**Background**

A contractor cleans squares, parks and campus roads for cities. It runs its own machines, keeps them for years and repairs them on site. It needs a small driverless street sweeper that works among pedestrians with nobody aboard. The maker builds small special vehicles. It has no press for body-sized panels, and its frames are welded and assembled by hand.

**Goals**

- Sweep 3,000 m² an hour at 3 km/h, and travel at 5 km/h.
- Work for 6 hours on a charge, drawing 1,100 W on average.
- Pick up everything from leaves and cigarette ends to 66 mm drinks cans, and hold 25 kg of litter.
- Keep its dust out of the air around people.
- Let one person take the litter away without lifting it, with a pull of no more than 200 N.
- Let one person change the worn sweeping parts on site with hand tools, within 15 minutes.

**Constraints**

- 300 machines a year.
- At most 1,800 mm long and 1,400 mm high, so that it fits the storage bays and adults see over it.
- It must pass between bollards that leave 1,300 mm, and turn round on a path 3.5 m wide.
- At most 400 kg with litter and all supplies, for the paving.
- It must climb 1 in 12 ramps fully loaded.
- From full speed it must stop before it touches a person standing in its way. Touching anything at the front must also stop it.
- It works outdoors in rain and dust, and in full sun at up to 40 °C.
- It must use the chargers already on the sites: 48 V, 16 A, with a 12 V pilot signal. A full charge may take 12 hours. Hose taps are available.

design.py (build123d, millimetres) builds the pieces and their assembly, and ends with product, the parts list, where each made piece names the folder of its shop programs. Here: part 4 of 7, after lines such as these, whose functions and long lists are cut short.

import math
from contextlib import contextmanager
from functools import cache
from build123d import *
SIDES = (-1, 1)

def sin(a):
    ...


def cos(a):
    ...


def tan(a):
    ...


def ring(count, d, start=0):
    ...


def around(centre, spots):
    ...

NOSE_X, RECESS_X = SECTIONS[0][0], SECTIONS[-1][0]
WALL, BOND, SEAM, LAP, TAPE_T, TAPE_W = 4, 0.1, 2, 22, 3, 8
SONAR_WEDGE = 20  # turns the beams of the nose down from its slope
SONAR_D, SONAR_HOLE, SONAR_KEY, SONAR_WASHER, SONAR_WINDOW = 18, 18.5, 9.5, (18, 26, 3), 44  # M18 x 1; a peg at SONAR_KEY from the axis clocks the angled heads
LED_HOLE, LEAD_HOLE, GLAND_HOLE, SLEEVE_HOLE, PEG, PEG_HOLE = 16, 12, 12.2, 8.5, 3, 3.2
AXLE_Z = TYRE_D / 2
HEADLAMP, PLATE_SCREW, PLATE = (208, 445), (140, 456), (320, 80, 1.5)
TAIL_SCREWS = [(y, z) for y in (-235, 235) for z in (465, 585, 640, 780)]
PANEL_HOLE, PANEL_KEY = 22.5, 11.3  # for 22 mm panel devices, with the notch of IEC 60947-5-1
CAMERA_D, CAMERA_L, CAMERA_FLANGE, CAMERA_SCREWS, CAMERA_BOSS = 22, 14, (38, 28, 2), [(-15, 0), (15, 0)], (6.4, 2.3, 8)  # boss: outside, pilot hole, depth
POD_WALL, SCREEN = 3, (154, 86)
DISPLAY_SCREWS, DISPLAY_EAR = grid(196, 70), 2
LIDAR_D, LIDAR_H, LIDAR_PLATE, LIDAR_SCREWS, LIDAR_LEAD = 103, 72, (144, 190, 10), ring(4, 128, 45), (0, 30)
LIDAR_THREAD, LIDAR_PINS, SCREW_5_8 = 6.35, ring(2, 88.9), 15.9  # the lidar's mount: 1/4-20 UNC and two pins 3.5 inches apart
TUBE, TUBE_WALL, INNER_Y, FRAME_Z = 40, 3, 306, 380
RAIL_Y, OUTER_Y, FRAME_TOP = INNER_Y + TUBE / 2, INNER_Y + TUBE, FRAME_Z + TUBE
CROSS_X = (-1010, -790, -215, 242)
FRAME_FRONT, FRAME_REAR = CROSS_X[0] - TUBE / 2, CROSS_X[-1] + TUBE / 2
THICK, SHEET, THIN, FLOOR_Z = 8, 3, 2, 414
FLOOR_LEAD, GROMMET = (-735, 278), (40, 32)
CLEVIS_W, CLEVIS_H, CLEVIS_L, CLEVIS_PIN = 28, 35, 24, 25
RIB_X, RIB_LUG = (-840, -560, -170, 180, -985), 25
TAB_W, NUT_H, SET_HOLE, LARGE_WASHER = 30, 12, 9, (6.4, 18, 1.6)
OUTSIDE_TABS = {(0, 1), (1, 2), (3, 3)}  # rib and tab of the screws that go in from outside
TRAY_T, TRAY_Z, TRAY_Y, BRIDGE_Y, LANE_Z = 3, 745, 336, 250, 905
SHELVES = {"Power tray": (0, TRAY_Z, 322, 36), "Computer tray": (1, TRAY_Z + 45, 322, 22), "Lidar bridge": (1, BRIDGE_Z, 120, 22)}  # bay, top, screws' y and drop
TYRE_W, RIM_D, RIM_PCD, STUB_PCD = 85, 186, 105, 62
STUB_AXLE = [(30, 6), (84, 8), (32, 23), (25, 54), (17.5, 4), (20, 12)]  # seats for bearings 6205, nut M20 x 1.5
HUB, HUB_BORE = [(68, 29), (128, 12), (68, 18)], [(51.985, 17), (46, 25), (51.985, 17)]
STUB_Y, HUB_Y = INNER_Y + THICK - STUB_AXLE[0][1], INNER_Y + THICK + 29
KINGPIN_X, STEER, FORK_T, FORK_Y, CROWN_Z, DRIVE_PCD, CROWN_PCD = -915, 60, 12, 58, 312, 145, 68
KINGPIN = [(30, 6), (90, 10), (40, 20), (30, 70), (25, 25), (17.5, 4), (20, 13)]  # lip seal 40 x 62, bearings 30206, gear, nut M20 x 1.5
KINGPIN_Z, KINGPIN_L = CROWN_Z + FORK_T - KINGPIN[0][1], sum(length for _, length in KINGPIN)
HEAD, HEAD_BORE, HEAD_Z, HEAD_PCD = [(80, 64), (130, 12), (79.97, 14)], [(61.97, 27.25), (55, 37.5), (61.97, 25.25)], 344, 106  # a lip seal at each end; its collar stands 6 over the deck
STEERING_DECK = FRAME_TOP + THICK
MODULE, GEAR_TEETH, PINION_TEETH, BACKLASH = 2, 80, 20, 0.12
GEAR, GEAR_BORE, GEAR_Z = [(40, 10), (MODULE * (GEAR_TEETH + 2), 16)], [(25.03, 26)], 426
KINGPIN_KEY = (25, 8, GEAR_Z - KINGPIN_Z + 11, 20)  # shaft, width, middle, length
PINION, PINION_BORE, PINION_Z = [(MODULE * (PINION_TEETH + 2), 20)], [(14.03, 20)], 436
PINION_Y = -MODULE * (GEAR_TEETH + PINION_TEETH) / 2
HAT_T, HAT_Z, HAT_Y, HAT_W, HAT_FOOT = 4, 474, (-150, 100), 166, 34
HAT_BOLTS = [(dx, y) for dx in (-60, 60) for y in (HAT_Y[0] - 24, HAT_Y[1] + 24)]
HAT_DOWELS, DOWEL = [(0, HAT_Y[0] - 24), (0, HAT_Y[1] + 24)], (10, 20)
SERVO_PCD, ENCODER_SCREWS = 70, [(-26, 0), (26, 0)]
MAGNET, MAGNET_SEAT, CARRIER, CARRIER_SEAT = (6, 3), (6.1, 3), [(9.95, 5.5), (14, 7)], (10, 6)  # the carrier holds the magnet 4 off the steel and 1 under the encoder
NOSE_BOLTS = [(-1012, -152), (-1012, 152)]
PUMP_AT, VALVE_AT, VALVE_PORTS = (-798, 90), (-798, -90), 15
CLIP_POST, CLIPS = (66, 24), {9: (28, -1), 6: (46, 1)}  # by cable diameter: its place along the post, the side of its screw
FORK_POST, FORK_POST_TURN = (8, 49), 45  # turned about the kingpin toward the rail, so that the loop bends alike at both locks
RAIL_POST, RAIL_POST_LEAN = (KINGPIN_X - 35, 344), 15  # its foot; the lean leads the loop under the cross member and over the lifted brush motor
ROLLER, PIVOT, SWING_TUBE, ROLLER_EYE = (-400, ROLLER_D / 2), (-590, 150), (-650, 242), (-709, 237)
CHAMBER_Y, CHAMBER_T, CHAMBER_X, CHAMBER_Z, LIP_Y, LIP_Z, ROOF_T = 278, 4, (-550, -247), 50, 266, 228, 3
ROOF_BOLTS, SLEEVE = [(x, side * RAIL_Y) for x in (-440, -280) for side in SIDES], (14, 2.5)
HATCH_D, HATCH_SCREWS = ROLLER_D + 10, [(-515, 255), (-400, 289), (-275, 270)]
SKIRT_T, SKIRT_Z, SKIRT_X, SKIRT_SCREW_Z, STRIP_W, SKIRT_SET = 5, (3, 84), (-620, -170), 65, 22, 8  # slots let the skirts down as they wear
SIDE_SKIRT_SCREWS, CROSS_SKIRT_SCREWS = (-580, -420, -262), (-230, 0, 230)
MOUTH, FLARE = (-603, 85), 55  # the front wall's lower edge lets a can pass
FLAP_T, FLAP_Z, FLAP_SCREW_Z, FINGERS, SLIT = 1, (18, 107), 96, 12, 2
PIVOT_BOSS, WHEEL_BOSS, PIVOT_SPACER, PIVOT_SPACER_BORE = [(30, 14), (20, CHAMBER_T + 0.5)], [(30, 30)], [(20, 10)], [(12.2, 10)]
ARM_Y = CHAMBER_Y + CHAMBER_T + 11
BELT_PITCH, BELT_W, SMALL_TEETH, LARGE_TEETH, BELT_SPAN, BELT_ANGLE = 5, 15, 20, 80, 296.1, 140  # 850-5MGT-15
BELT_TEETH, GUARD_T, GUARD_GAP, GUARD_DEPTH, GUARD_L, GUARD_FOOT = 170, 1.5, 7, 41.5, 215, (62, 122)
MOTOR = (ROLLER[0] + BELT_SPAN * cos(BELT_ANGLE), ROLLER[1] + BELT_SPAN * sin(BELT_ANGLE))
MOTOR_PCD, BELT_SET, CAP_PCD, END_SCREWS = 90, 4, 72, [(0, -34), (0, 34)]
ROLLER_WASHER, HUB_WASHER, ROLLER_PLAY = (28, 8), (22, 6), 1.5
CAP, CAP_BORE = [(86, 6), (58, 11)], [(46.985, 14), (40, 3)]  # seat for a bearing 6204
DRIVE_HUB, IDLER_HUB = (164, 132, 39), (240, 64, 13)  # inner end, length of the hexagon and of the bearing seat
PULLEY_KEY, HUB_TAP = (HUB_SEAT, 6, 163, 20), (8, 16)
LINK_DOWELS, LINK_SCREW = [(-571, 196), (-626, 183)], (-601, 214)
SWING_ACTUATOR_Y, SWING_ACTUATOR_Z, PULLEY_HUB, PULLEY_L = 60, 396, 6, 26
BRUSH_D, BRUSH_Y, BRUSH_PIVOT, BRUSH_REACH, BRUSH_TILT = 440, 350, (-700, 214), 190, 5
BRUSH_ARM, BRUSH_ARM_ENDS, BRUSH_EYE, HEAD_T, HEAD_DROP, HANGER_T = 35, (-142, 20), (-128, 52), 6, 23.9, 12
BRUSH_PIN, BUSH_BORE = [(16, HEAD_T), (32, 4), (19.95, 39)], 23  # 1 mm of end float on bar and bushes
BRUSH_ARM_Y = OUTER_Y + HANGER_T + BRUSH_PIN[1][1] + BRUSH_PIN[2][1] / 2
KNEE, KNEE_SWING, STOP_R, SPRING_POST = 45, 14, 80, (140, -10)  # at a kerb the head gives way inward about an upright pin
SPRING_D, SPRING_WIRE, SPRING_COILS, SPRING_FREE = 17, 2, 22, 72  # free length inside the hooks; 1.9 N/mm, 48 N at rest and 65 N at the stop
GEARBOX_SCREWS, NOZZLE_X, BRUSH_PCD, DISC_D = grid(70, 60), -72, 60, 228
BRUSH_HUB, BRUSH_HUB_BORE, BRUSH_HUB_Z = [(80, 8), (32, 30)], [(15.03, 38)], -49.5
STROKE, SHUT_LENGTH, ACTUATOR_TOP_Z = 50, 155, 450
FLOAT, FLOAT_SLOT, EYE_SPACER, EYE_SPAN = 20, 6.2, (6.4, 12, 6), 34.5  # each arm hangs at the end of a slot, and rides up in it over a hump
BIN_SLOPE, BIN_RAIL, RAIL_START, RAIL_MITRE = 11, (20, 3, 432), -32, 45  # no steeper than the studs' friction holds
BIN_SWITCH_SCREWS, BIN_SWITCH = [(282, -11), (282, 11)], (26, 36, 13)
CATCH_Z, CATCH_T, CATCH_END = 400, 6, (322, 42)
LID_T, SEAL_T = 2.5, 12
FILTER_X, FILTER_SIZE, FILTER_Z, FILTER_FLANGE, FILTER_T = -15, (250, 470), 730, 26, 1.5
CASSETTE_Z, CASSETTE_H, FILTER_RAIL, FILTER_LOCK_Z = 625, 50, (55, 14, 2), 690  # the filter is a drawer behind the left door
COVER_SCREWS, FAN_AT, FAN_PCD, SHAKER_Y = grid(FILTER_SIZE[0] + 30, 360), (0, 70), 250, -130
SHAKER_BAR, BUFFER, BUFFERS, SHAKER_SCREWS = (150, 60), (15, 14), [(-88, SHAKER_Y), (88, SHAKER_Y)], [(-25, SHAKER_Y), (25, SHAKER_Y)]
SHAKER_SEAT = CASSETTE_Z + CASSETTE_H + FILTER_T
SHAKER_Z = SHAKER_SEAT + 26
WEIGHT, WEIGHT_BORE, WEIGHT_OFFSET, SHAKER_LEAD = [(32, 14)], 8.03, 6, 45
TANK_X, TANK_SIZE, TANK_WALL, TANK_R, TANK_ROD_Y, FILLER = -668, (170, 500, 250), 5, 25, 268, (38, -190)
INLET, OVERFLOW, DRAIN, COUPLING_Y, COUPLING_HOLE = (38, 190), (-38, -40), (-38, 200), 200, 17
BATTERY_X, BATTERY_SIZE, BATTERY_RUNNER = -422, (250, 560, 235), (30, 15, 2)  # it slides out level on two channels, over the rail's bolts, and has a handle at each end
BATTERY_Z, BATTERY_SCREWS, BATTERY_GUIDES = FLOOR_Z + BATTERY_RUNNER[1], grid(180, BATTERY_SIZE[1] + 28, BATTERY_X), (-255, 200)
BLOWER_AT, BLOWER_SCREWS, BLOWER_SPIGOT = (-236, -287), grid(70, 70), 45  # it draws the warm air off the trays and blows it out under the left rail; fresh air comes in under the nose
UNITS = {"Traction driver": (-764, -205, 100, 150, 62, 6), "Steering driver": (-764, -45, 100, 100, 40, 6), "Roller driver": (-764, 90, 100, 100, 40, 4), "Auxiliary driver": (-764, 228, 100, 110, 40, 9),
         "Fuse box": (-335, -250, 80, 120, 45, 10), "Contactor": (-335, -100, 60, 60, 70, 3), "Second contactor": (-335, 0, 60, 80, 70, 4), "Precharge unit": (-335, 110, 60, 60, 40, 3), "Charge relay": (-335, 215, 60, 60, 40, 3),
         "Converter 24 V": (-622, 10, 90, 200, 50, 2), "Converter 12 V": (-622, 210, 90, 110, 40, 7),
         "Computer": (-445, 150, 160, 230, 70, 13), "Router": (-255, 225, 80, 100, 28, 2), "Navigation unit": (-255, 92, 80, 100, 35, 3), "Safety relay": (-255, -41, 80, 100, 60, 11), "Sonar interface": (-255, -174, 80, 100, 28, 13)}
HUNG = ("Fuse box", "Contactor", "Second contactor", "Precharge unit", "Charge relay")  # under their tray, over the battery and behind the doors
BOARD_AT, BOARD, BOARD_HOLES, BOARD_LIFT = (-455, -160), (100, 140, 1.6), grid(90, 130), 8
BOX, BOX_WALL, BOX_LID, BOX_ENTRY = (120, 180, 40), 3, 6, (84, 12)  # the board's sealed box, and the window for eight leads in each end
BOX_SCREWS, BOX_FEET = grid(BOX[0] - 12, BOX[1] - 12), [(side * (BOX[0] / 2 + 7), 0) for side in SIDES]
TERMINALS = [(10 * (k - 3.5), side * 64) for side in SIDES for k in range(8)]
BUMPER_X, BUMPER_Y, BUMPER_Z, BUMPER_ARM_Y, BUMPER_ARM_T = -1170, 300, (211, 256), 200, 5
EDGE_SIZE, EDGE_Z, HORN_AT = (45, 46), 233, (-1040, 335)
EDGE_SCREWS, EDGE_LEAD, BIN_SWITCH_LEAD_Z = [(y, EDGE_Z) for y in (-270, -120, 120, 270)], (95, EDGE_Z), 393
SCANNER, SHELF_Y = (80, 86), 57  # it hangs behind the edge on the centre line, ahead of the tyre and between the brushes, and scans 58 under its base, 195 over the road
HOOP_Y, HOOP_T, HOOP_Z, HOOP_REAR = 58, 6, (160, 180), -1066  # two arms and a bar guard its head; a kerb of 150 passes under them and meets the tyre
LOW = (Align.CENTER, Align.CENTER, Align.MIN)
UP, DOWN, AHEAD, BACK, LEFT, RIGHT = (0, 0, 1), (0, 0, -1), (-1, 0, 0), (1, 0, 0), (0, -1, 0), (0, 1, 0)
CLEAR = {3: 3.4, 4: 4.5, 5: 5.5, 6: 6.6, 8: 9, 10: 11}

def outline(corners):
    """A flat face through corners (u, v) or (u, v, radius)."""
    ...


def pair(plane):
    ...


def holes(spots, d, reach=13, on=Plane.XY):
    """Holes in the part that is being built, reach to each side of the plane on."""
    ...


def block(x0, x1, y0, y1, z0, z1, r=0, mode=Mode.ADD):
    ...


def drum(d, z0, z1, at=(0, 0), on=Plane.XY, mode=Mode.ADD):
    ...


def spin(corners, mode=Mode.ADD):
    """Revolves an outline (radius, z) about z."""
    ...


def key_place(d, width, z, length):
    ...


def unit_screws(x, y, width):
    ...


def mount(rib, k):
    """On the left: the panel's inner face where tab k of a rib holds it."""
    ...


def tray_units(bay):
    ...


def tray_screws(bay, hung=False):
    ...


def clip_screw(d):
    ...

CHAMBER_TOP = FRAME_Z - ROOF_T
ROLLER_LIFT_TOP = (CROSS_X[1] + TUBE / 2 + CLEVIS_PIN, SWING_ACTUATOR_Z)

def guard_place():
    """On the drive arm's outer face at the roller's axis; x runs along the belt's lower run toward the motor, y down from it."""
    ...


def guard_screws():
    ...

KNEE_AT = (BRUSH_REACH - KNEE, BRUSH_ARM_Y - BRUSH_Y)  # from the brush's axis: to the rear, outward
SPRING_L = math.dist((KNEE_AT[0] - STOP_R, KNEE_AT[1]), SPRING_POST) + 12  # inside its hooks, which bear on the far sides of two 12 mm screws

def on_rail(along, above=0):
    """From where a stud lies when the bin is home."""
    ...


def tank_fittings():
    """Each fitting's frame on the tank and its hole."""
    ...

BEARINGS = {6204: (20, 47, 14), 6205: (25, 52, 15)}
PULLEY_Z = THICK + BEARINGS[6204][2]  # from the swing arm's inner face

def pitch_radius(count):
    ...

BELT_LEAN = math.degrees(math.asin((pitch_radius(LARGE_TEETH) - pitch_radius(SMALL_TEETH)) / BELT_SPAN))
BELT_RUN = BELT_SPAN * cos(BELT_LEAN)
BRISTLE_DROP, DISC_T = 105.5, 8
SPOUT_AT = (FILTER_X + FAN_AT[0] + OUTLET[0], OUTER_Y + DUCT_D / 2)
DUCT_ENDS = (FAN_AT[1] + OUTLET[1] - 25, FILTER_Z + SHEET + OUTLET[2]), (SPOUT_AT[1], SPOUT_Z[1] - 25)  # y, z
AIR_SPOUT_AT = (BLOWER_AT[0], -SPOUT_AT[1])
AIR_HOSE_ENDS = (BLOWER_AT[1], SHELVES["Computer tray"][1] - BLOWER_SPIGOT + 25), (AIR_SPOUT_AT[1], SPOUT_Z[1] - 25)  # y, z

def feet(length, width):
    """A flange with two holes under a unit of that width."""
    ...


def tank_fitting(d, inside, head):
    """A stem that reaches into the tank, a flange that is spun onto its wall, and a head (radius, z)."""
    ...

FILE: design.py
@cache
def make_drain_cock():
    with BuildPart() as cock:
        tank_fitting(LED_HOLE, TANK_WALL, [(10, 4), (10, 40), (6, 40), (6, 52), (0, 52)])
        drum(8, 0, 14, (26, 0), Plane.ZX)
        block(-3, 3, 14, 18, 14, 38, 1)
    return cock.part


# ---- Bought electrical units
BATTERY_POLES, SOCKET_H = [(-35, -230), (-35, -190), (-35, -150)], 8  # plus, minus, data


@cache
def make_battery():
    x, y, high = BATTERY_SIZE[0] / 2, BATTERY_SIZE[1] / 2, BATTERY_SIZE[2]
    with BuildPart() as battery:
        block(-x, x, -y - 26, y + 26, 0, 4, 8)
        block(-x, x, -y, y, 4, high - 20, 8)
        block(-x - 2, x + 2, -y - 2, y + 2, high - 20, high, 10)
        for side in SIDES:
            block(-60, 60, *sorted((side * (y - 5), side * (y + 38))), high - 62, high - 50, 5)
            block(-50, 50, *sorted((side * y, side * (y + 28))), high - 62, high - 50, mode=Mode.SUBTRACT)
        for at in BATTERY_POLES:
            drum(20, high, high + SOCKET_H, at)
        holes([(u - BATTERY_X, v) for u, v in BATTERY_SCREWS], CLEAR[6], 5)
    return battery.part


def sockets(name):
    """Rows of keyed sockets on a unit's lid."""
    _, _, length, width, _, count = UNITS[name]
    rows = math.ceil(count / (width // 20))
    per_row = math.ceil(count / rows)
    return [((k // per_row - (rows - 1) / 2) * length / rows, (k % per_row - (per_row - 1) / 2) * 20) for k in range(count)]


@cache
def make_unit(name):
    _, _, length, width, high, _ = UNITS[name]
    with BuildPart() as unit:
        feet(length, width)
        block(-length / 2, length / 2, -width / 2, width / 2, 3, high, 5)
        if "driver" in name or "Converter" in name or name == "Computer":  # cooling fins
            with Locations((0, 0, 3)):
                with GridLocations(length, 5, 2, (width - 10) // 5):
                    Box(16, 3, high, align=LOW, mode=Mode.SUBTRACT)
        for at in sockets(name):
            drum(14, high, high + SOCKET_H, at)
    return unit.part


ENTRY_Z = BOARD_LIFT + BOARD[2] + 3


def entry_window(side, grow=0, mode=Mode.ADD):
    (wide, high), y = BOX_ENTRY, BOX[1] / 2 - BOX_WALL / 2
    block(-wide / 2, wide / 2, side * y - BOX_WALL / 2 - grow, side * y + BOX_WALL / 2 + grow, ENTRY_Z - high / 2, ENTRY_Z + high / 2, mode=mode)


@cache
def make_board_box():
    x, y, high = BOX[0] / 2, BOX[1] / 2, BOX[2]
    with BuildPart() as box:
        block(-x, x, -y, y, 0, high, 6)
        block(BOX_WALL - x, x - BOX_WALL, BOX_WALL - y, y - BOX_WALL, BOX_WALL, high, 3, Mode.SUBTRACT)
        block(-x - 14, x + 14, -15, 15, 0, BOX_WALL, 5)
        for at in BOX_SCREWS:
            drum(10, 0, high, at)
        for at in BOARD_HOLES:
            drum(7, 0, BOARD_LIFT, at)
        for side in SIDES:
            entry_window(side, 1, Mode.SUBTRACT)
        holes(BOX_SCREWS, 4, 10, Plane.XY.offset(high))
        holes(BOARD_HOLES, 3, 6, Plane.XY.offset(BOARD_LIFT))
        holes(BOX_FEET, CLEAR[4])
    return box.part


@cache
def make_box_lid():
    """Its gasket is left undrawn."""
    with BuildPart() as lid:
        block(-BOX[0] / 2, BOX[0] / 2, -BOX[1] / 2, BOX[1] / 2, 0, BOX_LID, 6)
        block(12 - BOX[0] / 2, BOX[0] / 2 - 12, 12 - BOX[1] / 2, BOX[1] / 2 - 12, 0, BOX_LID - BOX_WALL, 3, Mode.SUBTRACT)
        holes(BOX_SCREWS, CLEAR[4])
    return lid.part


@cache
def make_cable_entry():
    """Slit, so that it closes round leads that have their plugs on."""
    (wide, high), y = BOX_ENTRY, BOX[1] / 2
    with BuildPart() as entry:
        entry_window(1)
        block(-wide / 2 - 3, wide / 2 + 3, y, y + 4, ENTRY_Z - high / 2 - 3, ENTRY_Z + high / 2 + 3)
        holes([(ENTRY_Z, x) for x, side in TERMINALS if side > 0], 5.1, 10, Plane.ZX.offset(y))
    return entry.part


@cache
def make_scanner():
    side, high = SCANNER
    with BuildPart() as scanner:
        feet(side, side)
        block(-side / 2, side / 2, -side / 2, side / 2, 3, high / 2, 8)
        spin([(0, high / 2), (28, high / 2), (36, high - 6), (37, high - 6), (37, high, 3), (0, high)])
        drum(14, 0, side / 2 + SOCKET_H, (20, 20), Plane.YZ)
    return scanner.part


def panel_device(head, d=22, length=18):
    """A head (radius, z) on a threaded neck that a nut clamps in a panel."""
    with BuildPart() as device:
        spin([(0, -length), (d / 2, -length), (d / 2, 0), *head])
    return device.part


@cache
def make_stop_button():
    return panel_device([(15, 0), (15, 12), (11, 12), (11, 20), (20, 20), (20, 29, 4), (0, 33)], length=40)


@cache
def make_key_switch():
    with BuildPart() as switch:
        add(panel_device([(15, 0), (15, 3), (13, 9), (0, 9)], length=36))
        drum(PEG, -2.5, 0, (0, PANEL_KEY))
    return switch.part


@cache
def make_charge_socket():
    return panel_device([(17, 0), (17, 4), (15, 4), (15, 17, 3), (0, 17)], length=26)


@cache
def make_headlamp():
    return panel_device([(30, 0), (30, 3, 1), (25, 4), (23, 2.5), (22, 4), (18, 7), (0, 9)])


@cache
def make_antenna():
    return panel_device([(35, 0), (35, 20, 14), (0, 22)], length=14)


@cache
def make_aerial():
    return panel_device([(9, 0), (9, 6), (5, 24), (1.5, 30), (1.5, 75), (0, 75)], 12, 14)


@cache
def make_sonar():
    return panel_device([(12, 0), (11, 2), (8.5, 2), (8, 1.2), (7.5, 2), (0, 2)], SONAR_D, 22)


@cache
def make_angled_sonar():
    """Its face looks down, toward -y."""
    face = Plane((0, 0, 1.5 + 12 * tan(SONAR_WEDGE)), x_dir=BACK, z_dir=(0, -sin(SONAR_WEDGE), cos(SONAR_WEDGE)))
    with BuildPart() as sonar:
        add(panel_device([(12, 0), (12, 12), (0, 12)], SONAR_D, 22))
        split(bisect_by=face, keep=Keep.BOTTOM)
        with Locations(face):
            Torus(8, 0.6, mode=Mode.SUBTRACT)
        drum(PEG, -3, 0, (0, SONAR_KEY))
    return sonar.part


@cache
def make_safety_edge():
    """A hollow rubber profile on its rail; it lies along x."""
    deep, high = EDGE_SIZE
    z = EDGE_SCREWS[0][1]
    with BuildPart() as edge:
        extrude(outline([(z - high / 2, 0), (z + high / 2, 0), (z + high / 2, deep, 20), (z - high / 2, deep, 20)]).moved(Plane.YZ.offset(-BUMPER_Y).location), 2 * BUMPER_Y, dir=BACK)
        holes(EDGE_SCREWS, 5, 8)
    return edge.part


@cache
def make_horn():
    with BuildPart() as horn:
        spin([(0, -16), (4, -16), (4, 0), (15, 0), (20, 14), (35, 16), (35, 24), (26, 25), (26, 30, 3), (0, 30)])
    return horn.part


@cache
def make_bin_switch():
    """The switch and its magnet have the same case."""
    x, y, high = BIN_SWITCH
    with BuildPart() as case:
        block(-x / 2, x / 2, -y / 2, y / 2, 0, high, 3)
        for _, v in BIN_SWITCH_SCREWS:
            drum(8.5, 8, high, (0, v), mode=Mode.SUBTRACT)
            holes([(0, v)], CLEAR[4])
    return case.part


@cache
def make_camera():
    r, (long, wide, t) = CAMERA_D / 2, CAMERA_FLANGE
    with BuildPart() as camera:
        spin([(0, -CAMERA_L), (r, -CAMERA_L), (r, t + 1), (r - 3, t + 1), (r - 4, t), (3, t + 2.5, 6), (0, t + 2.5)])
        block(-long / 2, long / 2, -wide / 2, wide / 2, 0, t, 11)
        holes(CAMERA_SCREWS, 3.1, t + 0.5)
    return camera.part


@cache
def make_display():
    with BuildPart() as display:
        block(-SCREEN[0] / 2 - 8, SCREEN[0] / 2 + 8, -SCREEN[1] / 2 - 8, SCREEN[1] / 2 + 8, -18, 0, 4)
        block(0.3 - SCREEN[0] / 2, SCREEN[0] / 2 - 0.3, 0.3 - SCREEN[1] / 2, SCREEN[1] / 2 - 0.3, 0, 2, 4)
        ears = DISPLAY_SCREWS[-1]
        block(-ears[0] - 10, ears[0] + 10, -ears[1] - 10, ears[1] + 10, -NUT_H - DISPLAY_EAR, -NUT_H, 5)
        holes(DISPLAY_SCREWS, CLEAR[6], 20)
    return display.part


@cache
def make_lidar():
    r = LIDAR_D / 2
    with BuildPart() as lidar:
        spin([(0, 0), (r, 0), (r, 19), (r - 5, 19), (r - 5, 57), (r, 57), (r, LIDAR_H, 4), (0, LIDAR_H)])
        holes([(0, 0)], LIDAR_THREAD, 7.1)
        holes(LIDAR_PINS, 4.1, 5.5)
    return lidar.part


@cache
def make_lidar_window():
    with BuildPart() as window:
        spin([(LIDAR_D / 2 - 5, 19), (LIDAR_D / 2 - 1, 19), (LIDAR_D / 2 - 1, 57), (LIDAR_D / 2 - 5, 57)])
    return window.part


# ---- Where each copy goes, on which body, joined to what, and in which order
# Screws without a lock nut are set with medium thread-locker, or have a nylon patch where they touch plastic; only the bolts in shaft ends list it, as glue
# The laps between the shell's panels, and the lidar's plate, are bedded in non-setting mastic, which is left undrawn
PLACES, BODIES, JOINS, PINS = {}, {"frame": []}, [], {}
STEPS, BODY = [[]], ["frame"]
FLIP = Rot(180, 0, 0)
HAND, BIN_WAY = {-1: "left", 1: "right"}, Vector(cos(BIN_SLOPE), 0, -sin(BIN_SLOPE))


def short(vector):
    return [round(v, 4) + 0 for v in vector]


def place(origin, z=UP, x=BACK):
    return Plane(origin, x_dir=x, z_dir=z).location


def axis_of(at):
    return Plane(at).z_dir


def outward(side, x, y, z):
    return place((x, side * y, z), (0, side, 0))


def upright(side, y, t, x=0):
    """For a plate of thickness t that is drawn in x and z, with its inner face at y."""
    return place((x, -y if side < 0 else y + t, 0), LEFT)


def across(x):
    return Plane.YZ.offset(x).location


def note(name, at, body=None, **joins):
    PLACES.setdefault(name, []).append(at)
    copy = f"{name}-{len(PLACES[name])}"
    BODIES.setdefault(body or BODY[-1], []).append(copy)
    JOINS.extend([copy, other, how] for how, others in joins.items() for other in others)
    return copy


def step(copies, way, travel):
    """way: where the copies come from, or a list of moves from their place outward."""
    STEPS[-1].append({"put": copies, **({"path": [short(move) for move in way]} if isinstance(way, list) else {"from": short(way), "travel": travel})})


def fit(name, at, way=None, travel=100, body=None, **joins):
    """Puts a copy in; without a way it comes along its own z."""
    copy = note(name, at, body, **joins)
    step([copy], way or axis_of(at), travel)
    return copy


def fit_all(name, frame, spots, z=0, flip=False, travel=30, body=None, way=None, **joins):
    places = [frame * Pos(u, v, z) * (FLIP if flip else Pos()) for u, v in spots]
    step([note(name, at, body, **joins) for at in places], way or axis_of(places[0]), travel)


def fit_unit(parts, way, travel=100, **joins):
    """A bought unit of several pieces (name, place, body); the first takes the joins."""
    copies = [note(*part, **(joins if k == 0 else {})) for k, part in enumerate(parts)]
    step(copies, way, travel)
    return copies


@contextmanager
def group(name, way, travel, body=None):
    STEPS.append([])
    BODY.append(body or BODY[-1])
    yield
    BODY.pop()
    STEPS[-2].append({"group": name, "steps": STEPS[-1]})
    STEPS.pop()
    step(["@" + name], way, travel)


CENTRE = [(0, 0)]


def clinch(d, sheet, frame, spots, z=0, flip=True):
    """Presses nuts into a sheet: into its face at z, from below if flipped."""
    fit_all(f"Clinch nut M{d}", frame, spots, z, flip, 10, press=[sheet])


def fit_end_bolt(washer, t, bolt, at, shaft, body):
    fit(washer, at, body=body)
    fit(bolt, at * Pos(0, 0, t), travel=30, body=body, glue=[shaft])  # thread-locker


def clip_posts():
    """At both ends of the loop between fork and frame."""
    return {"fork": Pos(KINGPIN_X, 0, 0) * Rot(0, 0, FORK_POST_TURN) * place((*FORK_POST, CROWN_Z + FORK_T), RIGHT, UP),
            "frame": place(across_at(RAIL_POST, INNER_Y), LEFT, (sin(RAIL_POST_LEAN), 0, cos(RAIL_POST_LEAN)))}


def fit_clips(body):
    post = clip_posts()[body]
    for d, (along, side) in CLIPS.items():
        fit(f"Clip {d}", post * Pos(along, 0, THICK) * Rot(0, 0, 90 - 90 * side), travel=20)
    fit_all("Cap screw M5x8", post, [clip_screw(d) for d in CLIPS], THICK + 1.6)


def scanner_place():
    return Pos(BUMPER_X + 2 * SHEET + SCANNER[0] / 2, 0, BUMPER_Z[1] - SHEET) * FLIP


def weld_frame():
    middle = FRAME_Z + TUBE / 2
    rails = [fit("Rail", place((FRAME_FRONT, side * RAIL_Y, middle), BACK, RIGHT), UP) for side in SIDES]
    members = [fit("Tail member" if x > 0 else "Cross member", place((x, -INNER_Y, middle), RIGHT), UP, weld=rails) for x in CROSS_X]
    for x, y in ROOF_BOLTS:
        fit("Rail sleeve", Pos(x, y, FRAME_Z), weld=[rails[y > 0]])
    fit("Clip post", clip_posts()["frame"], weld=rails[1:])
    floor = fit("Floor plate", Pos(0, 0, FLOOR_Z - SHEET), weld=rails + members[1:3])
    for x in sorted({x for x, _ in BATTERY_SCREWS}):
        with group(f"{'front' if x < BATTERY_X else 'rear'} battery runner", UP, 100):
            runner = fit("Battery runner", place((x, -INNER_Y, BATTERY_Z), RIGHT), UP, weld=[floor])
            clinch(6, runner, Pos(), [at for at in BATTERY_SCREWS if at[0] == x], BATTERY_Z - BATTERY_RUNNER[2])
    fit("Steering plate", Pos(0, 0, FRAME_TOP), weld=members[:2])
    for x, y in ((1, 0), (0, 1), (-1, 0), (0, -1)):
        fit("Tank stop", place((TANK_X + x * (TANK_SIZE[0] + 1) / 2, y * (TANK_SIZE[1] + 1) / 2, FLOOR_Z), (x, y, 0), (-y, x, 0)), UP, weld=[floor])
    for side in SIDES:  # the same stops guide the battery
        for y in BATTERY_GUIDES:
            fit("Tank stop", place((BATTERY_X + side * (BATTERY_SIZE[0] + 3) / 2, y, FLOOR_Z), (side, 0, 0), (0, side, 0)), UP, weld=[floor])
    lid = fit("Bin lid", Pos(0, 0, FRAME_Z - LID_T), DOWN, weld=members[2:])
    for side, rail in zip(SIDES, rails):
        plate = fit("Wheel plate", upright(side, INNER_Y, THICK), DOWN, weld=[rail, lid])
        fit("Bin rail", place(across_at(on_rail(RAIL_START + BIN_RAIL[2] * (side > 0), -BIN_RAIL[1]), side * INNER_Y), -BIN_WAY * side, (0, -side, 0)), (0, -side, 0), weld=[plate])
        hanger = fit("Hanger", upright(side, OUTER_Y, HANGER_T), (0, side, 0), weld=[rail])
        fit("Brush pin", outward(side, BRUSH_PIVOT[0], OUTER_Y + HANGER_T - BRUSH_PIN[0][1], BRUSH_PIVOT[1]), weld=[hanger])
        fit(f"Nose post {HAND[side]}", across(RIB_X[4]), UP, weld=[rail])
        fit("Bumper arm", upright(side, BUMPER_ARM_Y, BUMPER_ARM_T), AHEAD, weld=members[:1])
        fit("Guard arm", upright(side, HOOP_Y, HOOP_T), AHEAD, weld=members[:1])
        wall = fit("Filter wall", place((FILTER_X + side * FILTER_SIZE[0] / 2, 0, FRAME_Z), (side, 0, 0), (0, side, 0)), UP, 300, weld=[lid])
        clinch(6, wall, Pos(FILTER_X, 0, FILTER_Z - FILTER_T), [at for at in COVER_SCREWS if at[0] * side > 0])
        fit("Filter rail", place((FILTER_X + side * FILTER_SIZE[0] / 2, -FILTER_SIZE[1] / 2, CASSETTE_Z - FILTER_RAIL[2] + FILTER_RAIL[0] / 2), RIGHT, (0, 0, -side)), (-side, 0, 0), 30, weld=[wall])
    for side, name in zip(SIDES, ("Filter mouth", "Filter end")):
        at = place((FILTER_X, side * FILTER_SIZE[1] / 2, FRAME_Z), (0, side, 0), (-side, 0, 0))
        fit(name, at, UP, 400, weld=[lid, "Filter wall-1", "Filter wall-2"])
    clinch(6, "Filter mouth-1", PLACES["Filter mouth"][0], [(0, FILTER_LOCK_Z - FRAME_Z)])
    fit("Spout", Pos(*SPOUT_AT), RIGHT, weld=rails[1:])
    fit("Spout", Pos(*AIR_SPOUT_AT), LEFT, weld=rails[:1])
    guard_arms = ["Guard arm-1", "Guard arm-2"]
    fit("Guard bar", across(BUMPER_X - THICK), AHEAD, weld=guard_arms)
    clinch(4, fit("Bumper", across(BUMPER_X), AHEAD, weld=["Bumper arm-1", "Bumper arm-2", *guard_arms]), scanner_place(), unit_screws(0, 0, SCANNER[0]), -SHEET)
    ribs = [fit(name, across(x), UP, 700, weld=rails) for name, x in zip(("Front rib", "Second rib", "Third rib", "Rear rib"), RIB_X)]
    for bay, top, y, drop in (SHELVES["Power tray"], SHELVES["Computer tray"]):
        for k in (0, 1):
            clinch(5, ribs[bay + k], across(RIB_X[bay + k]), [(side * y, top - drop) for side in SIDES], k * SHEET, not k)
    for rib, k in sorted(OUTSIDE_TABS):
        for seat in pair(mount(rib, k)):
            clinch(6, ribs[rib], seat.location, CENTRE, -BOND - NUT_H - SHEET)
    bracket = across(RECESS_X - WALL - SHEET)
    clinch(5, fit("Tail bracket", bracket, BACK, weld=members[3:]), bracket, TAIL_SCREWS)
    fit("Catch hook", upright(1, -THICK / 2, THICK), BACK, weld=[fit("Catch", Pos(0, 0, CATCH_Z), BACK, weld=members[3:])])
    fit("Clevis", Pos(CROSS_X[1] + TUBE / 2, SWING_ACTUATOR_Y, SWING_ACTUATOR_Z), DOWN, weld=members[1:2])
    for side in SIDES:
        fit("Clevis", Pos(RIB_X[0] + SHEET, side * BRUSH_ARM_Y, ACTUATOR_TOP_Z), BACK, weld=ribs[:1])
    fit("Bin seal", place((0, 0, FRAME_Z - LID_T), DOWN, RIGHT), DOWN, 30, glue=[lid])  # soft foam, 4 kPa, drawn unsqueezed; the latch lifts the bin 3.5 mm into it
    fit_clips("frame")
    fit("Safety edge", place((BUMPER_X, 0, 0), AHEAD, LEFT))
    fit_all("Cap screw M5x8", across(BUMPER_X + SHEET), EDGE_SCREWS)
    fit("Scanner", scanner_place())
    fit_all("Cap screw M4x8", scanner_place(), unit_screws(0, 0, SCANNER[0]), 3, travel=100)
    horn = outward(-1, HORN_AT[0], BUMPER_ARM_Y + BUMPER_ARM_T, HORN_AT[1])
    fit("Horn", horn, travel=30)
    fit_all("Lock nut M8", horn, CENTRE, -BUMPER_ARM_T, True)
    fit_device("Fill coupling", Plane((FRAME_REAR, COUPLING_Y, middle), z_dir=BACK), TUBE, 16)
    fit("Cable bush", place((FRAME_REAR, 0, BIN_SWITCH_LEAD_Z), BACK, UP), travel=50, press=members[3:])
    fit_bin_switch("Bin switch", Pos(BIN_SWITCH_SCREWS[0][0], 0, CATCH_Z) * FLIP)


def fit_bin_switch(name, at):
    fit(name, at, travel=20)
    fit_all("Button screw M4x14", at, [(0, v) for _, v in BIN_SWITCH_SCREWS], 8)


def fit_bearing(number, at, way, inner_body, outer_body, seat):
    fit_unit([(f"Bearing {number} outer", at, outer_body), (f"Bearing {number} inner", at, inner_body)], way, 40, press=[seat])


def fit_rear_wheel(side):
    wheel, out, at = f"{HAND[side]} wheel", (0, side, 0), lambda y: outward(side, 0, y, AXLE_Z)
    width, flange = BEARINGS[6205][2], HUB_Y + HUB[0][1] + HUB[1][1]
    inner = HUB_Y + HUB_BORE[0][1]
    outer = inner + HUB_BORE[1][1]
    fit("Stub axle", at(STUB_Y))
    fit_all("Bolt M8x16", at(STUB_Y + STUB_AXLE[0][1] + STUB_AXLE[1][1]), ring(4, STUB_PCD, 45))
    with group(f"{wheel} hub", out, 100):
        hub = fit("Wheel hub", at(HUB_Y), body=wheel)
        fit_bearing(6205, at(inner - width), (0, -side, 0), "frame", wheel, hub)
        fit("Hub spacer", at(inner))
        fit_bearing(6205, at(outer), out, "frame", wheel, hub)
    fit("Small washer M20", at(outer + width))
    fit("Shaft nut", at(outer + width + 3))
    fit_unit([("Rear rim", at(flange + 3.5), wheel), ("Rear tyre", at(flange + 3.5), wheel)], out)
    fit_all("Bolt M8x16", at(flange + 4), ring(6, RIM_PCD), body=wheel)

def fit_steering():
    at = lambda z: Pos(KINGPIN_X, 0, z)
    lower = HEAD_Z + HEAD_BORE[0][1]
    upper = lower + HEAD_BORE[1][1]
    with group("steering head", DOWN, 120):
        head = fit("Steering head", at(HEAD_Z))
        for seat in (at(lower) * FLIP, at(upper)):
            fit_unit([("Taper cup", seat, "frame"), ("Taper cone", seat, "fork")], axis_of(seat), 40, press=[head])
        for seat in (at(HEAD_Z), at(upper + HEAD_BORE[2][1]) * FLIP):
            fit("Shaft seal", seat, -axis_of(seat), press=[head])
    fit_all("Bolt M8x20", at(STEERING_DECK), ring(4, HEAD_PCD, 45))
    with group("fork", DOWN, 200, "fork"):
        crown = fit("Fork crown", at(CROWN_Z))
        leg = fit("Fork leg", upright(1, FORK_Y, FORK_T, KINGPIN_X), DOWN, weld=[crown])
        for side in SIDES:
            fit("Fork gusset", place((KINGPIN_X + side * 50 - THICK / 2, FORK_Y + FORK_T, CROWN_Z), BACK, RIGHT), RIGHT, weld=[crown, leg])
        fit("Clip post", clip_posts()["fork"], UP, weld=[crown])
        fit_clips("fork")
        fit("Kingpin", at(KINGPIN_Z))
        fit_all("Bolt M8x20", at(CROWN_Z + FORK_T + KINGPIN[1][1]), ring(4, CROWN_PCD, 45))
        hub = outward(1, KINGPIN_X, 0, AXLE_Z)
        fit_unit([("Drive motor", hub, "fork"), ("Drive wheel", hub, "front wheel")], LEFT, 220)
        fit_all("Bolt M8x20", hub, ring(6, DRIVE_PCD), FORK_Y + FORK_T)
    fit("Key 8x7x20", at(KINGPIN_Z) * key_place(*KINGPIN_KEY), [(6, 0, 0), (0, 0, 60)], body="fork")
    fit("Steering gear", at(GEAR_Z), body="fork")
    fit("Shaft nut", at(GEAR_Z + GEAR_BORE[0][1]), body="fork")
    carrier = fit("Magnet carrier", at(KINGPIN_Z + KINGPIN_L - CARRIER[0][1]), body="fork", glue=["Kingpin-1"])
    fit("Magnet", at(KINGPIN_Z + KINGPIN_L + CARRIER[1][1] - MAGNET_SEAT[1]), body="fork", glue=[carrier])
    fit_all("Dowel 10x20", at(FRAME_TOP), HAT_DOWELS, press=["Steering plate-1"])
    top = at(HAT_Z + HAT_T)
    servo = top * Pos(0, PINION_Y, 0)
    shaft = servo * Rot(0, 0, 180 / PINION_TEETH)
    with group("servo", UP, 150):
        fit("Servo bridge", at(STEERING_DECK))
        fit_unit([("Servo", servo, "frame"), ("Servo shaft", shaft, "pinion")], UP)
        fit_all("Cap screw M5x12", servo, ring(4, SERVO_PCD, 45), -HAT_T, True)
        pinion = shaft * Pos(0, 0, PINION_Z - HAT_Z - HAT_T)
        fit("Steering pinion", pinion, DOWN, body="pinion")
        fit_end_bolt("Hub washer", HUB_WASHER[1], "Bolt M6x16", pinion * FLIP, "Servo shaft-1", "pinion")
        fit("Encoder", top)
        fit_all("Cap screw M4x8", top, ENCODER_SCREWS, 3)
    fit_all("Cap screw M6x12", at(STEERING_DECK + HAT_T), HAT_BOLTS)


def fit_pin(at):
    side = -1 if at.Y < 0 else 1
    frame = outward(side, at.X, abs(at.Y), at.Z)
    seat = frame * Pos(0, 0, -CLEVIS_W / 2)
    fit("Washer M6", frame * Pos(0, 0, CLEVIS_W / 2), travel=15)
    fit("Shoulder screw 6x30", seat, [(0, side * 55, 0), (0, 0, -420)] if abs(at.Y) < INNER_Y else None)
    fit_pin_nut(seat, "frame")


def fit_pin_nut(seat, body):
    fit("Washer M5", seat * FLIP, travel=15, body=body)
    fit("Lock nut M5", seat * FLIP * Pos(0, 0, 1), travel=15, body=body)


def fit_float_pin(name):
    """Through the rod's eye and the slots of its arm."""
    at, body = PINS[name][1], f"{name} pin"
    side = -1 if at.Y < 0 else 1
    frame = outward(side, at.X, abs(at.Y), at.Z)
    for z in (-EYE_SPAN / 2, EYE_SPAN / 2 - EYE_SPACER[2]):
        fit("Eye spacer", frame * Pos(0, 0, z), AHEAD, 30, body)
    fit("Shoulder screw 6x40", frame * Pos(0, 0, -20), travel=60, body=body)
    fit_pin_nut(frame * Pos(0, 0, -20), body)


def hang_actuator(name, top, foot):
    top, foot = PINS[name] = Vector(top), Vector(foot)
    along = (foot - top).normalized()
    case = Plane(top, x_dir=along.cross(Vector(RIGHT)), z_dir=along)
    fit_unit([("Actuator", case.location, f"{name} case"), ("Actuator rod", case.offset((foot - top).length).location, f"{name} rod")], BACK, 40)
    fit_pin(top)


def spun(side, centre, y):
    """On the roller's or the motor's axis, turned so that its pulley's grooves meet the belt's teeth."""
    turn = 90 + BELT_LEAN + BELT_ANGLE - 180
    turn += 180 / SMALL_TEETH if centre == MOTOR else -math.degrees((BELT_PITCH / 2 - BELT_RUN) % BELT_PITCH / pitch_radius(LARGE_TEETH))
    return place((centre[0], side * y, centre[1]), (0, side, 0), (cos(turn), 0, sin(turn)))


def fit_chamber():
    wall = CHAMBER_Y + CHAMBER_T
    roof = fit("Chamber roof", Pos(0, 0, CHAMBER_TOP))
    plates = [fit("Chamber side", upright(side, CHAMBER_Y, CHAMBER_T), DOWN, weld=[roof]) for side in SIDES]
    front = fit("Chamber front", across(CHAMBER_X[0] - SHEET), AHEAD, 200, weld=[roof, *plates])
    rear = fit("Chamber rear", across(CHAMBER_X[1] - SHEET), BACK, weld=plates)
    for side, plate in zip(SIDES, plates):
        fit("Pivot boss", outward(side, PIVOT[0], CHAMBER_Y - PIVOT_BOSS[0][1], PIVOT[1]), (0, -side, 0), 30, weld=[plate])
    for end, rubber, t, seat, z in ((front, "Litter flap", FLAP_T, place((MOUTH[0] - SHEET, 0, 0), AHEAD, LEFT), FLAP_SCREW_Z), (rear, "Cross skirt", SKIRT_T, across(CHAMBER_X[1]), SKIRT_SCREW_Z)):
        screws = [(y, z) for y in CROSS_SKIRT_SCREWS]
        clinch(4, end, seat, screws, -SHEET)
        fit(rubber, seat, travel=30)
        fit("Cross strip", seat * Pos(0, z - SKIRT_SCREW_Z, t), travel=30)
        fit_all(f"Button screw M4x{14 if t > 1 else 10}", seat, screws, t + SHEET)
    fit("Roller brush", spun(-1, ROLLER, 0), RIGHT, 600, "roller")
    for side in SIDES:
        out, flat, screws = (0, side, 0), outward(side, 0, wall, 0), [(x, -side * SKIRT_SCREW_Z) for x in SIDE_SKIRT_SCREWS]
        with group(f"{HAND[side]} hatch", out, 100):
            clinch(4, fit("Roller hatch", upright(side, wall, THIN)), flat, screws)
            fit("Side skirt", upright(side, wall + THIN, SKIRT_T), out)
            fit("Side strip", upright(side, wall + THIN + SKIRT_T, SHEET), out)
            fit_all("Button screw M4x14", flat, screws, THIN + SKIRT_T + SHEET)
        fit_all("Button screw M6x8" if side < 0 else "Wing screw M6x10", flat, [(x, -side * z) for x, z in HATCH_SCREWS], THIN)


def fit_roller_bearing(side, hub, start, face):
    cap = outward(side, ROLLER[0], face, ROLLER[1])
    with group(f"{HAND[side]} roller bearing", (0, side, 0), 40):
        fit_bearing(6204, cap, (0, -side, 0), "roller", "swing frame", fit("Bearing cap", cap))
    fit_all("Cap screw M6x12", cap, ring(3, CAP_PCD, 60), CAP[0][1])
    return fit(hub, spun(side, ROLLER, start), (0, -side, 0), 120, "roller")


def fit_drive_side():
    face, end = ARM_Y + THICK, ARM_Y + PULLEY_Z
    arm = fit("Drive arm", upright(-1, ARM_Y, THICK))
    tube = fit("Swing tube", place((SWING_TUBE[0], -ARM_Y, SWING_TUBE[1]), RIGHT), weld=[arm])
    fit("Tube end", outward(1, SWING_TUBE[0], ARM_Y - THICK, SWING_TUBE[1]), weld=[tube])
    for side in SIDES:
        fit("Lift lever", Pos(0, SWING_ACTUATOR_Y, 0) * upright(side, BRUSH_ARM / 2, THIN), AHEAD, weld=[tube])
    fit("Bush", outward(-1, PIVOT[0], face, PIVOT[1]), travel=30, press=[arm])
    hub = fit_roller_bearing(-1, "Drive hub", DRIVE_HUB[0], face)
    key = spun(-1, ROLLER, DRIVE_HUB[0]) * key_place(*PULLEY_KEY)
    fit("Key 6x6x20", key, [axis_of(key) * 5, (0, -40, 0)], body="roller")
    motor = outward(-1, MOTOR[0], ARM_Y, MOTOR[1])
    fit_unit([("Roller motor", motor, "swing frame"), ("Roller motor shaft", spun(-1, MOTOR, ARM_Y), "roller rotor")], RIGHT, 60)
    fit_all("Washer M6", motor, ring(4, MOTOR_PCD, 45), THICK)
    fit_all("Bolt M6x16", motor, ring(4, MOTOR_PCD, 45), THICK + 1.6)
    fit("Large pulley", spun(-1, ROLLER, end), body="roller")
    with group("belt", LEFT, 40):
        fit("Small pulley", spun(-1, MOTOR, end), body="roller rotor")
        belt = place((MOTOR[0], -end - (PULLEY_HUB + PULLEY_L) / 2, MOTOR[1]), LEFT, (-cos(BELT_ANGLE), 0, -sin(BELT_ANGLE)))
        STEPS[-1].append({"put": [note("Belt", belt, "swing frame")], "in_place": "wound"})  # looped over it, slack
    fit("Set screw M4x5", spun(-1, MOTOR, end) * place((0, 12, PULLEY_HUB / 2), RIGHT), travel=10, body="roller rotor")
    fit_end_bolt("Roller washer", ROLLER_WASHER[1], "Bolt M8x20", spun(-1, ROLLER, end + PULLEY_L), hub, "roller")
    fit("Belt guard", guard_place(), travel=60)
    fit_all("Cap screw M5x8", guard_place(), guard_screws(), GUARD_T, travel=50)


def fit_roller():
    face, boss = ARM_Y + THICK, CHAMBER_Y + PIVOT_BOSS[1][1]
    hang_actuator("roller lift", across_at(ROLLER_LIFT_TOP, SWING_ACTUATOR_Y), across_at(ROLLER_EYE, SWING_ACTUATOR_Y))
    with group("roller unit", DOWN, 400):
        fit_chamber()
        with group("drive arm", LEFT, 650, "swing frame"):
            fit_drive_side()
        fit("Pivot spacer", outward(-1, PIVOT[0], boss, PIVOT[1]), DOWN, 40)
        fit("Shoulder screw 12x20", outward(-1, PIVOT[0], boss, PIVOT[1]))
        with group("idler arm", RIGHT, 40, "swing frame"):
            arm = fit("Idler arm", upright(1, ARM_Y, THICK))
            fit("Bush", outward(1, PIVOT[0], face, PIVOT[1]), travel=30, press=[arm])
            fit_all("Dowel 10x20", outward(1, 0, ARM_Y, 0), [(x, -z) for x, z in LINK_DOWELS], press=[arm])
        fit("Shoulder screw 12x30", outward(1, PIVOT[0], boss, PIVOT[1]))
        fit_all("Bolt M8x16", outward(1, SWING_TUBE[0], face, SWING_TUBE[1]), END_SCREWS, body="swing frame")
    fit_all("Bolt M8x60", Pos(), ROOF_BOLTS, FRAME_TOP, travel=65)
    for side in SIDES:
        fit_all("Lock nut M8", Pos(), [at for at in ROOF_BOLTS if at[1] * side > 0], CHAMBER_TOP, True, way=[(0, 0, -20), (0, -side * 30, 0), (0, 0, -60)])
    fit_float_pin("roller lift")
    with group("idler link", RIGHT, 80, "swing frame"):
        fit("Idler link", upright(1, face, THICK))
        hub = fit_roller_bearing(1, "Idler hub", IDLER_HUB[0], face + THICK)
        fit_end_bolt("Roller washer", ROLLER_WASHER[1], "Bolt M8x20", spun(1, ROLLER, face + PULLEY_Z), hub, "roller")
    fit("Wing screw M8x16", outward(1, LINK_SCREW[0], face + THICK, LINK_SCREW[1]), travel=30, body="swing frame")


def brush_arm(side):
    return Pos(BRUSH_PIVOT[0], side * BRUSH_ARM_Y, BRUSH_PIVOT[1]) * Rot(0, -BRUSH_TILT, 0)


def brush_head(side):
    """On the brush's axis, at the top of its plate."""
    return brush_arm(side) * Pos(-BRUSH_REACH, side * (BRUSH_Y - BRUSH_ARM_Y), -HEAD_DROP)


def spring_ends(side):
    """Where the knee's spring hooks onto the stop screw and onto its post."""
    z = -HEAD_T - SPRING_D / 2 - 0.4
    stop, post = points_on(brush_head(side), (KNEE_AT[0] - STOP_R, side * KNEE_AT[1], z), (SPRING_POST[0], side * SPRING_POST[1], z))
    middle, along = (stop + post) / 2, (post - stop).normalized()
    return middle - along * SPRING_L / 2, middle + along * SPRING_L / 2


def fit_brush_head(side):
    head, brush = brush_head(side), f"{HAND[side]} brush"
    up, hub, (start, end) = axis_of(head), head * Pos(0, 0, BRUSH_HUB_Z), spring_ends(side)
    plate = fit("Brush plate", head * (Pos(0, 0, -HEAD_T) if side > 0 else FLIP))
    pin = fit("Brush pin", head * Pos(KNEE_AT[0], side * KNEE_AT[1], -HEAD_T), weld=[plate])
    with group(f"{HAND[side]} knee spring", -up, 40):
        fit("Shoulder screw 12x20", head * Pos(SPRING_POST[0], side * SPRING_POST[1], -HEAD_T) * FLIP)
        fit("Knee spring", Plane(start, x_dir=up, z_dir=end - start).location, up, 40, f"{HAND[side]} arm")
    fit("Thin nut M10", head * Pos(SPRING_POST[0], side * SPRING_POST[1]), travel=20)
    shaft = fit_unit([("Brush motor", head * Rot(0, 0, 90 + side * 90), BODY[-1]), ("Brush shaft", head, brush)], up)[1]
    fit_all("Cap screw M6x16", head, GEARBOX_SCREWS, -HEAD_T, True)
    fit("Nozzle", head * Pos(NOZZLE_X, 0, 0))
    fit_all("Thin nut M10", head, [(NOZZLE_X, 0)], -HEAD_T, True)
    fit("Brush hub", hub, -up, body=brush)
    fit_end_bolt("Hub washer", HUB_WASHER[1], "Bolt M6x16", hub * FLIP, shaft, brush)
    return pin


def fit_side_brush(side):
    name, pivot, head = f"{HAND[side]} arm", brush_arm(side), brush_head(side)
    up, hub, half = axis_of(head), head * Pos(0, 0, BRUSH_HUB_Z), BRUSH_ARM / 2
    with group(name, (0, side, 0), 400, name):
        arm = fit("Brush arm", pivot)
        for way in SIDES:
            fit("Lift cheek", pivot * upright(way, half, THIN), up, weld=[arm])
        for way in SIDES:
            for seat in (outward(way, 0, half, 0), place((-KNEE, 0, way * half), (0, 0, way))):
                fit("Bush 20", pivot * seat, travel=30, press=[arm])
        with group(f"{HAND[side]} head", -up, 60, f"{HAND[side]} head"):
            pin = fit_brush_head(side)
        fit_end_bolt("Roller washer", ROLLER_WASHER[1], "Bolt M8x20", head * Pos(KNEE_AT[0], side * KNEE_AT[1], BRUSH_PIN[1][1] + BRUSH_PIN[2][1]), pin, f"{HAND[side]} head")
        fit("Shoulder screw 12x30", pivot * Pos(-KNEE - STOP_R, 0, -half) * FLIP)
        fit_unit([("Brush disc", hub, f"{HAND[side]} brush"), ("Bristles", hub, f"{HAND[side]} brush")], -up)
        fit_all("Cap screw M6x16", hub, ring(3, BRUSH_PCD, 60), -DISC_T, True, body=f"{HAND[side]} brush")
    fit_end_bolt("Roller washer", ROLLER_WASHER[1], "Bolt M8x20", outward(side, BRUSH_PIVOT[0], BRUSH_ARM_Y + BRUSH_PIN[2][1] / 2, BRUSH_PIVOT[1]), f"Brush pin-{1 + (side > 0)}", "frame")
    hang_actuator(f"{HAND[side]} lift", (RIB_X[0] + SHEET + CLEVIS_PIN, side * BRUSH_ARM_Y, ACTUATOR_TOP_Z), (pivot * Pos(BRUSH_EYE[0], 0, BRUSH_EYE[1])).position)
    fit_float_pin(f"{HAND[side]} lift")


def fit_air_and_water():
    top, bar, motor = Pos(FILTER_X, 0, FILTER_Z + SHEET), Pos(FILTER_X, 0, SHAKER_SEAT - FILTER_T), Pos(FILTER_X, SHAKER_Y - 30, SHAKER_Z)
    with group("filter cover", UP, 100):
        clinch(5, fit("Filter cover", top * Pos(0, 0, -SHEET)), top, around(FAN_AT, ring(4, FAN_PCD, 45)), -SHEET)
        fit_device("Gland", Plane(top * Pos(SHAKER_LEAD, SHAKER_Y, 0)), SHEET, 12)
        with group("shaker", DOWN, 60):
            fit_all("Stud M4x10", bar, SHAKER_SCREWS, way=DOWN, press=[fit("Shaker bar", bar)])
            with group("shaker motor", UP, 100):
                fit_unit([("Shaker motor", motor, "frame"), ("Shaker shaft", motor * place((0, 0, 0), LEFT, UP), "shaker")], UP)
                weight = motor * place((0, -2, -WEIGHT_OFFSET), LEFT, UP)
                fit("Shaker weight", weight, body="shaker")
                fit("Set screw M4x16", weight * place((WEIGHT_OFFSET - 4 - 16, 0, WEIGHT[0][1] / 2), AHEAD, UP), body="shaker")
            fit_all("Lock nut M4", bar, SHAKER_SCREWS, FILTER_T + 3)
            fit_all("Rubber buffer", top, BUFFERS, -SHEET - BUFFER[1])
            fit_all("Cap screw M4x5", top, BUFFERS, -SHEET - BUFFER[1] - FILTER_T, True)
        fit_all("Cap screw M4x6", top, BUFFERS)
    fit_all("Grommet", Pos(), [(FLOOR_LEAD[0], side * FLOOR_LEAD[1]) for side in SIDES], FLOOR_Z)
    fit_all("Cap screw M6x10", top, COVER_SCREWS)
    (y0, z0), (y1, z1) = DUCT_ENDS
    with group("duct", UP, 40):
        duct = fit("Duct", Pos(SPOUT_AT[0], 0, 0))
        fit("Hose clip", place((SPOUT_AT[0], y0 + 12, z0), LEFT), travel=25, clamp=[duct])
        fit("Hose clip", place((SPOUT_AT[0], y1, z1 + 12), DOWN), travel=25, clamp=[duct])
    fan = top * Pos(*FAN_AT)
    fit_unit([("Fan case", fan, "frame"), ("Impeller", fan, "fan")], [(0, -30, 0), (0, 0, 100)], clamp=[duct])
    JOINS.append([duct, "Spout-1", "clamp"])
    fit_all("Cap screw M5x8", fan, ring(4, FAN_PCD, 45), 3)
    for name, (x, y), width in (("Pump", PUMP_AT, 120), ("Valve", VALVE_AT, 40)):
        fit(name, Pos(x, y, STEERING_DECK))
        fit_all("Cap screw M4x8", Pos(), unit_screws(x, y, width), STEERING_DECK + 3)
    tank, bar, rods = Pos(TANK_X, 0, FLOOR_Z + TANK_SIZE[2] / 2), FLOOR_Z + TANK_SIZE[2], [(TANK_X, side * TANK_ROD_Y) for side in SIDES]
    with group("tank", UP, 280):
        shell = fit("Tank", tank)
        for name, (at, _) in tank_fittings().items():
            fit(name, tank * at.location, travel=260, weld=[shell])  # spin-welded
    fit("Tank bar", Pos(TANK_X, 0, bar))
    fit_all("Tank rod", Pos(), rods, bar + THICK + 12, travel=310)
    fit_all("Lock nut M8", Pos(), rods, FLOOR_Z - SHEET, True, 15)
    fit_all("Lock nut M8", Pos(), rods, bar + THICK)


def fit_tray(name):
    bay, top, y, drop = SHELVES[name]
    at = Pos(0, 0, top)
    with group(name.lower(), LEFT, 750):
        shelf = fit(name, at)
        clinch(4, shelf, at, tray_screws(bay), -TRAY_T)
        if bay:
            clinch(4, shelf, at, tray_screws(bay, hung=True), flip=False)
    for x, flip in ((RIB_X[bay] + SHEET + TRAY_T, False), (RIB_X[bay + 1] - TRAY_T, True)):
        fit_all("Cap screw M5x8", across(x), [(side * y, top - drop) for side in SIDES], flip=flip)


def unit_place(name):
    x, y = UNITS[name][:2]
    at = Pos(x, y, SHELVES["Power tray" if name in tray_units(0) else "Computer tray"][1])
    return at * Pos(0, 0, -TRAY_T) * FLIP if name in HUNG else at


def board_place():
    return Pos(*BOARD_AT, SHELVES["Computer tray"][1] + BOARD_LIFT)


def blower_place():
    return Pos(*BLOWER_AT, SHELVES["Computer tray"][1])


def fit_cooling():
    (y0, z0), (y1, z1) = AIR_HOSE_ENDS
    with group("air hose", [(0, 0, 26), (0, -200, 0)], 0):
        hose = fit("Air hose", Pos(BLOWER_AT[0], 0, 0))
        for at in (place((BLOWER_AT[0], y0, z0 - 12), UP, LEFT), place((BLOWER_AT[0], y1, z1 + 12), DOWN)):
            fit("Hose clip", at, travel=25, clamp=[hose])
    JOINS.append([hose, "Spout-2", "clamp"])
    fit_tray("Computer tray")
    fit("Blower", blower_place(), travel=60, clamp=[hose])
    fit_all("Cap screw M4x8", blower_place(), BLOWER_SCREWS, 3, travel=100)


def fit_electrics():
    fit_tray("Power tray")
    fit_cooling()
    for name, (_, _, _, width, *_) in UNITS.items():
        fit(name, unit_place(name), travel=60)
        fit_all("Cap screw M4x8", unit_place(name), unit_screws(0, 0, width), 3, way=[(0, 0, -100), (0, -600, 0)] if name in HUNG else None)
    board, box = board_place(), board_place() * Pos(0, 0, -BOARD_LIFT)
    case = fit("Board box", box)
    fit_all("Cap screw M4x8", box, BOX_FEET, BOX_WALL, travel=60)
    fit("Controller board", board)
    fit_all("Cap screw M3x6", board, BOARD_HOLES, BOARD[2], travel=50)
    for side in SIDES:
        fit("Cable entry", box * Rot(0, 0, 90 - 90 * side), (0, side, 0), 15, press=[case])
    fit("Box lid", box * Pos(0, 0, BOX[2]))
    fit_all("Cap screw M4x14", box, BOX_SCREWS, BOX[2] + BOX_LID)
    with group("nose bracket", AHEAD, 100):
        clinch(6, fit("Nose bracket", Pos(0, 0, STEERING_DECK)), across(NOSE_X + WALL + SHEET), [(side * PLATE_SCREW[0], PLATE_SCREW[1]) for side in SIDES], flip=False)
    fit_all("Cap screw M6x10", Pos(), NOSE_BOLTS, STEERING_DECK + SHEET)


def fit_device(name, at, wall=WALL, d=22, **joins):
    fit(name, at.location, travel=60, **joins)
    fit(f"Panel nut M{d}", at.offset(-wall).location * FLIP, travel=45, **joins)


def bond_nuts(copy, seats, name="Bonding nut"):
    """A gluing jig that copies the ribs sets them"""
    for seat in seats:
        fit(name, seat.offset(-BOND).location * FLIP, travel=20, glue=[copy])


def way_out(at, travel):
    """From a screw's seat inside the body to a lane that is open: upward in the nose, lengthwise over the trays."""
    move = axis_of(at) * travel
    x, y, z = at.position + move
    if x < RIB_X[0]:
        return [move, (0, math.copysign(250, y) - y, 0), (-920 - x, 0, 0), (0, 0, 700)]
    if z > TRAY_Z:
        return [move, (0, math.copysign(200, y) - y, LANE_Z - z), (0, -math.copysign(200, y), 0), (700, 0, 0) if x > RIB_X[1] + 100 else (-700, 0, 0)]
    return [move]


def screw_from_inside(seats):
    """Each lies within 400 mm of a door, or of the hood or the tail, which are still off."""
    for seat in seats:
        at = seat.offset(-BOND - NUT_H - SHEET).location * FLIP
        fit("Large washer M6", at, way_out(at, 10))
        fit("Cap screw M6x16", at * Pos(0, 0, LARGE_WASHER[2]), way_out(at, 25))
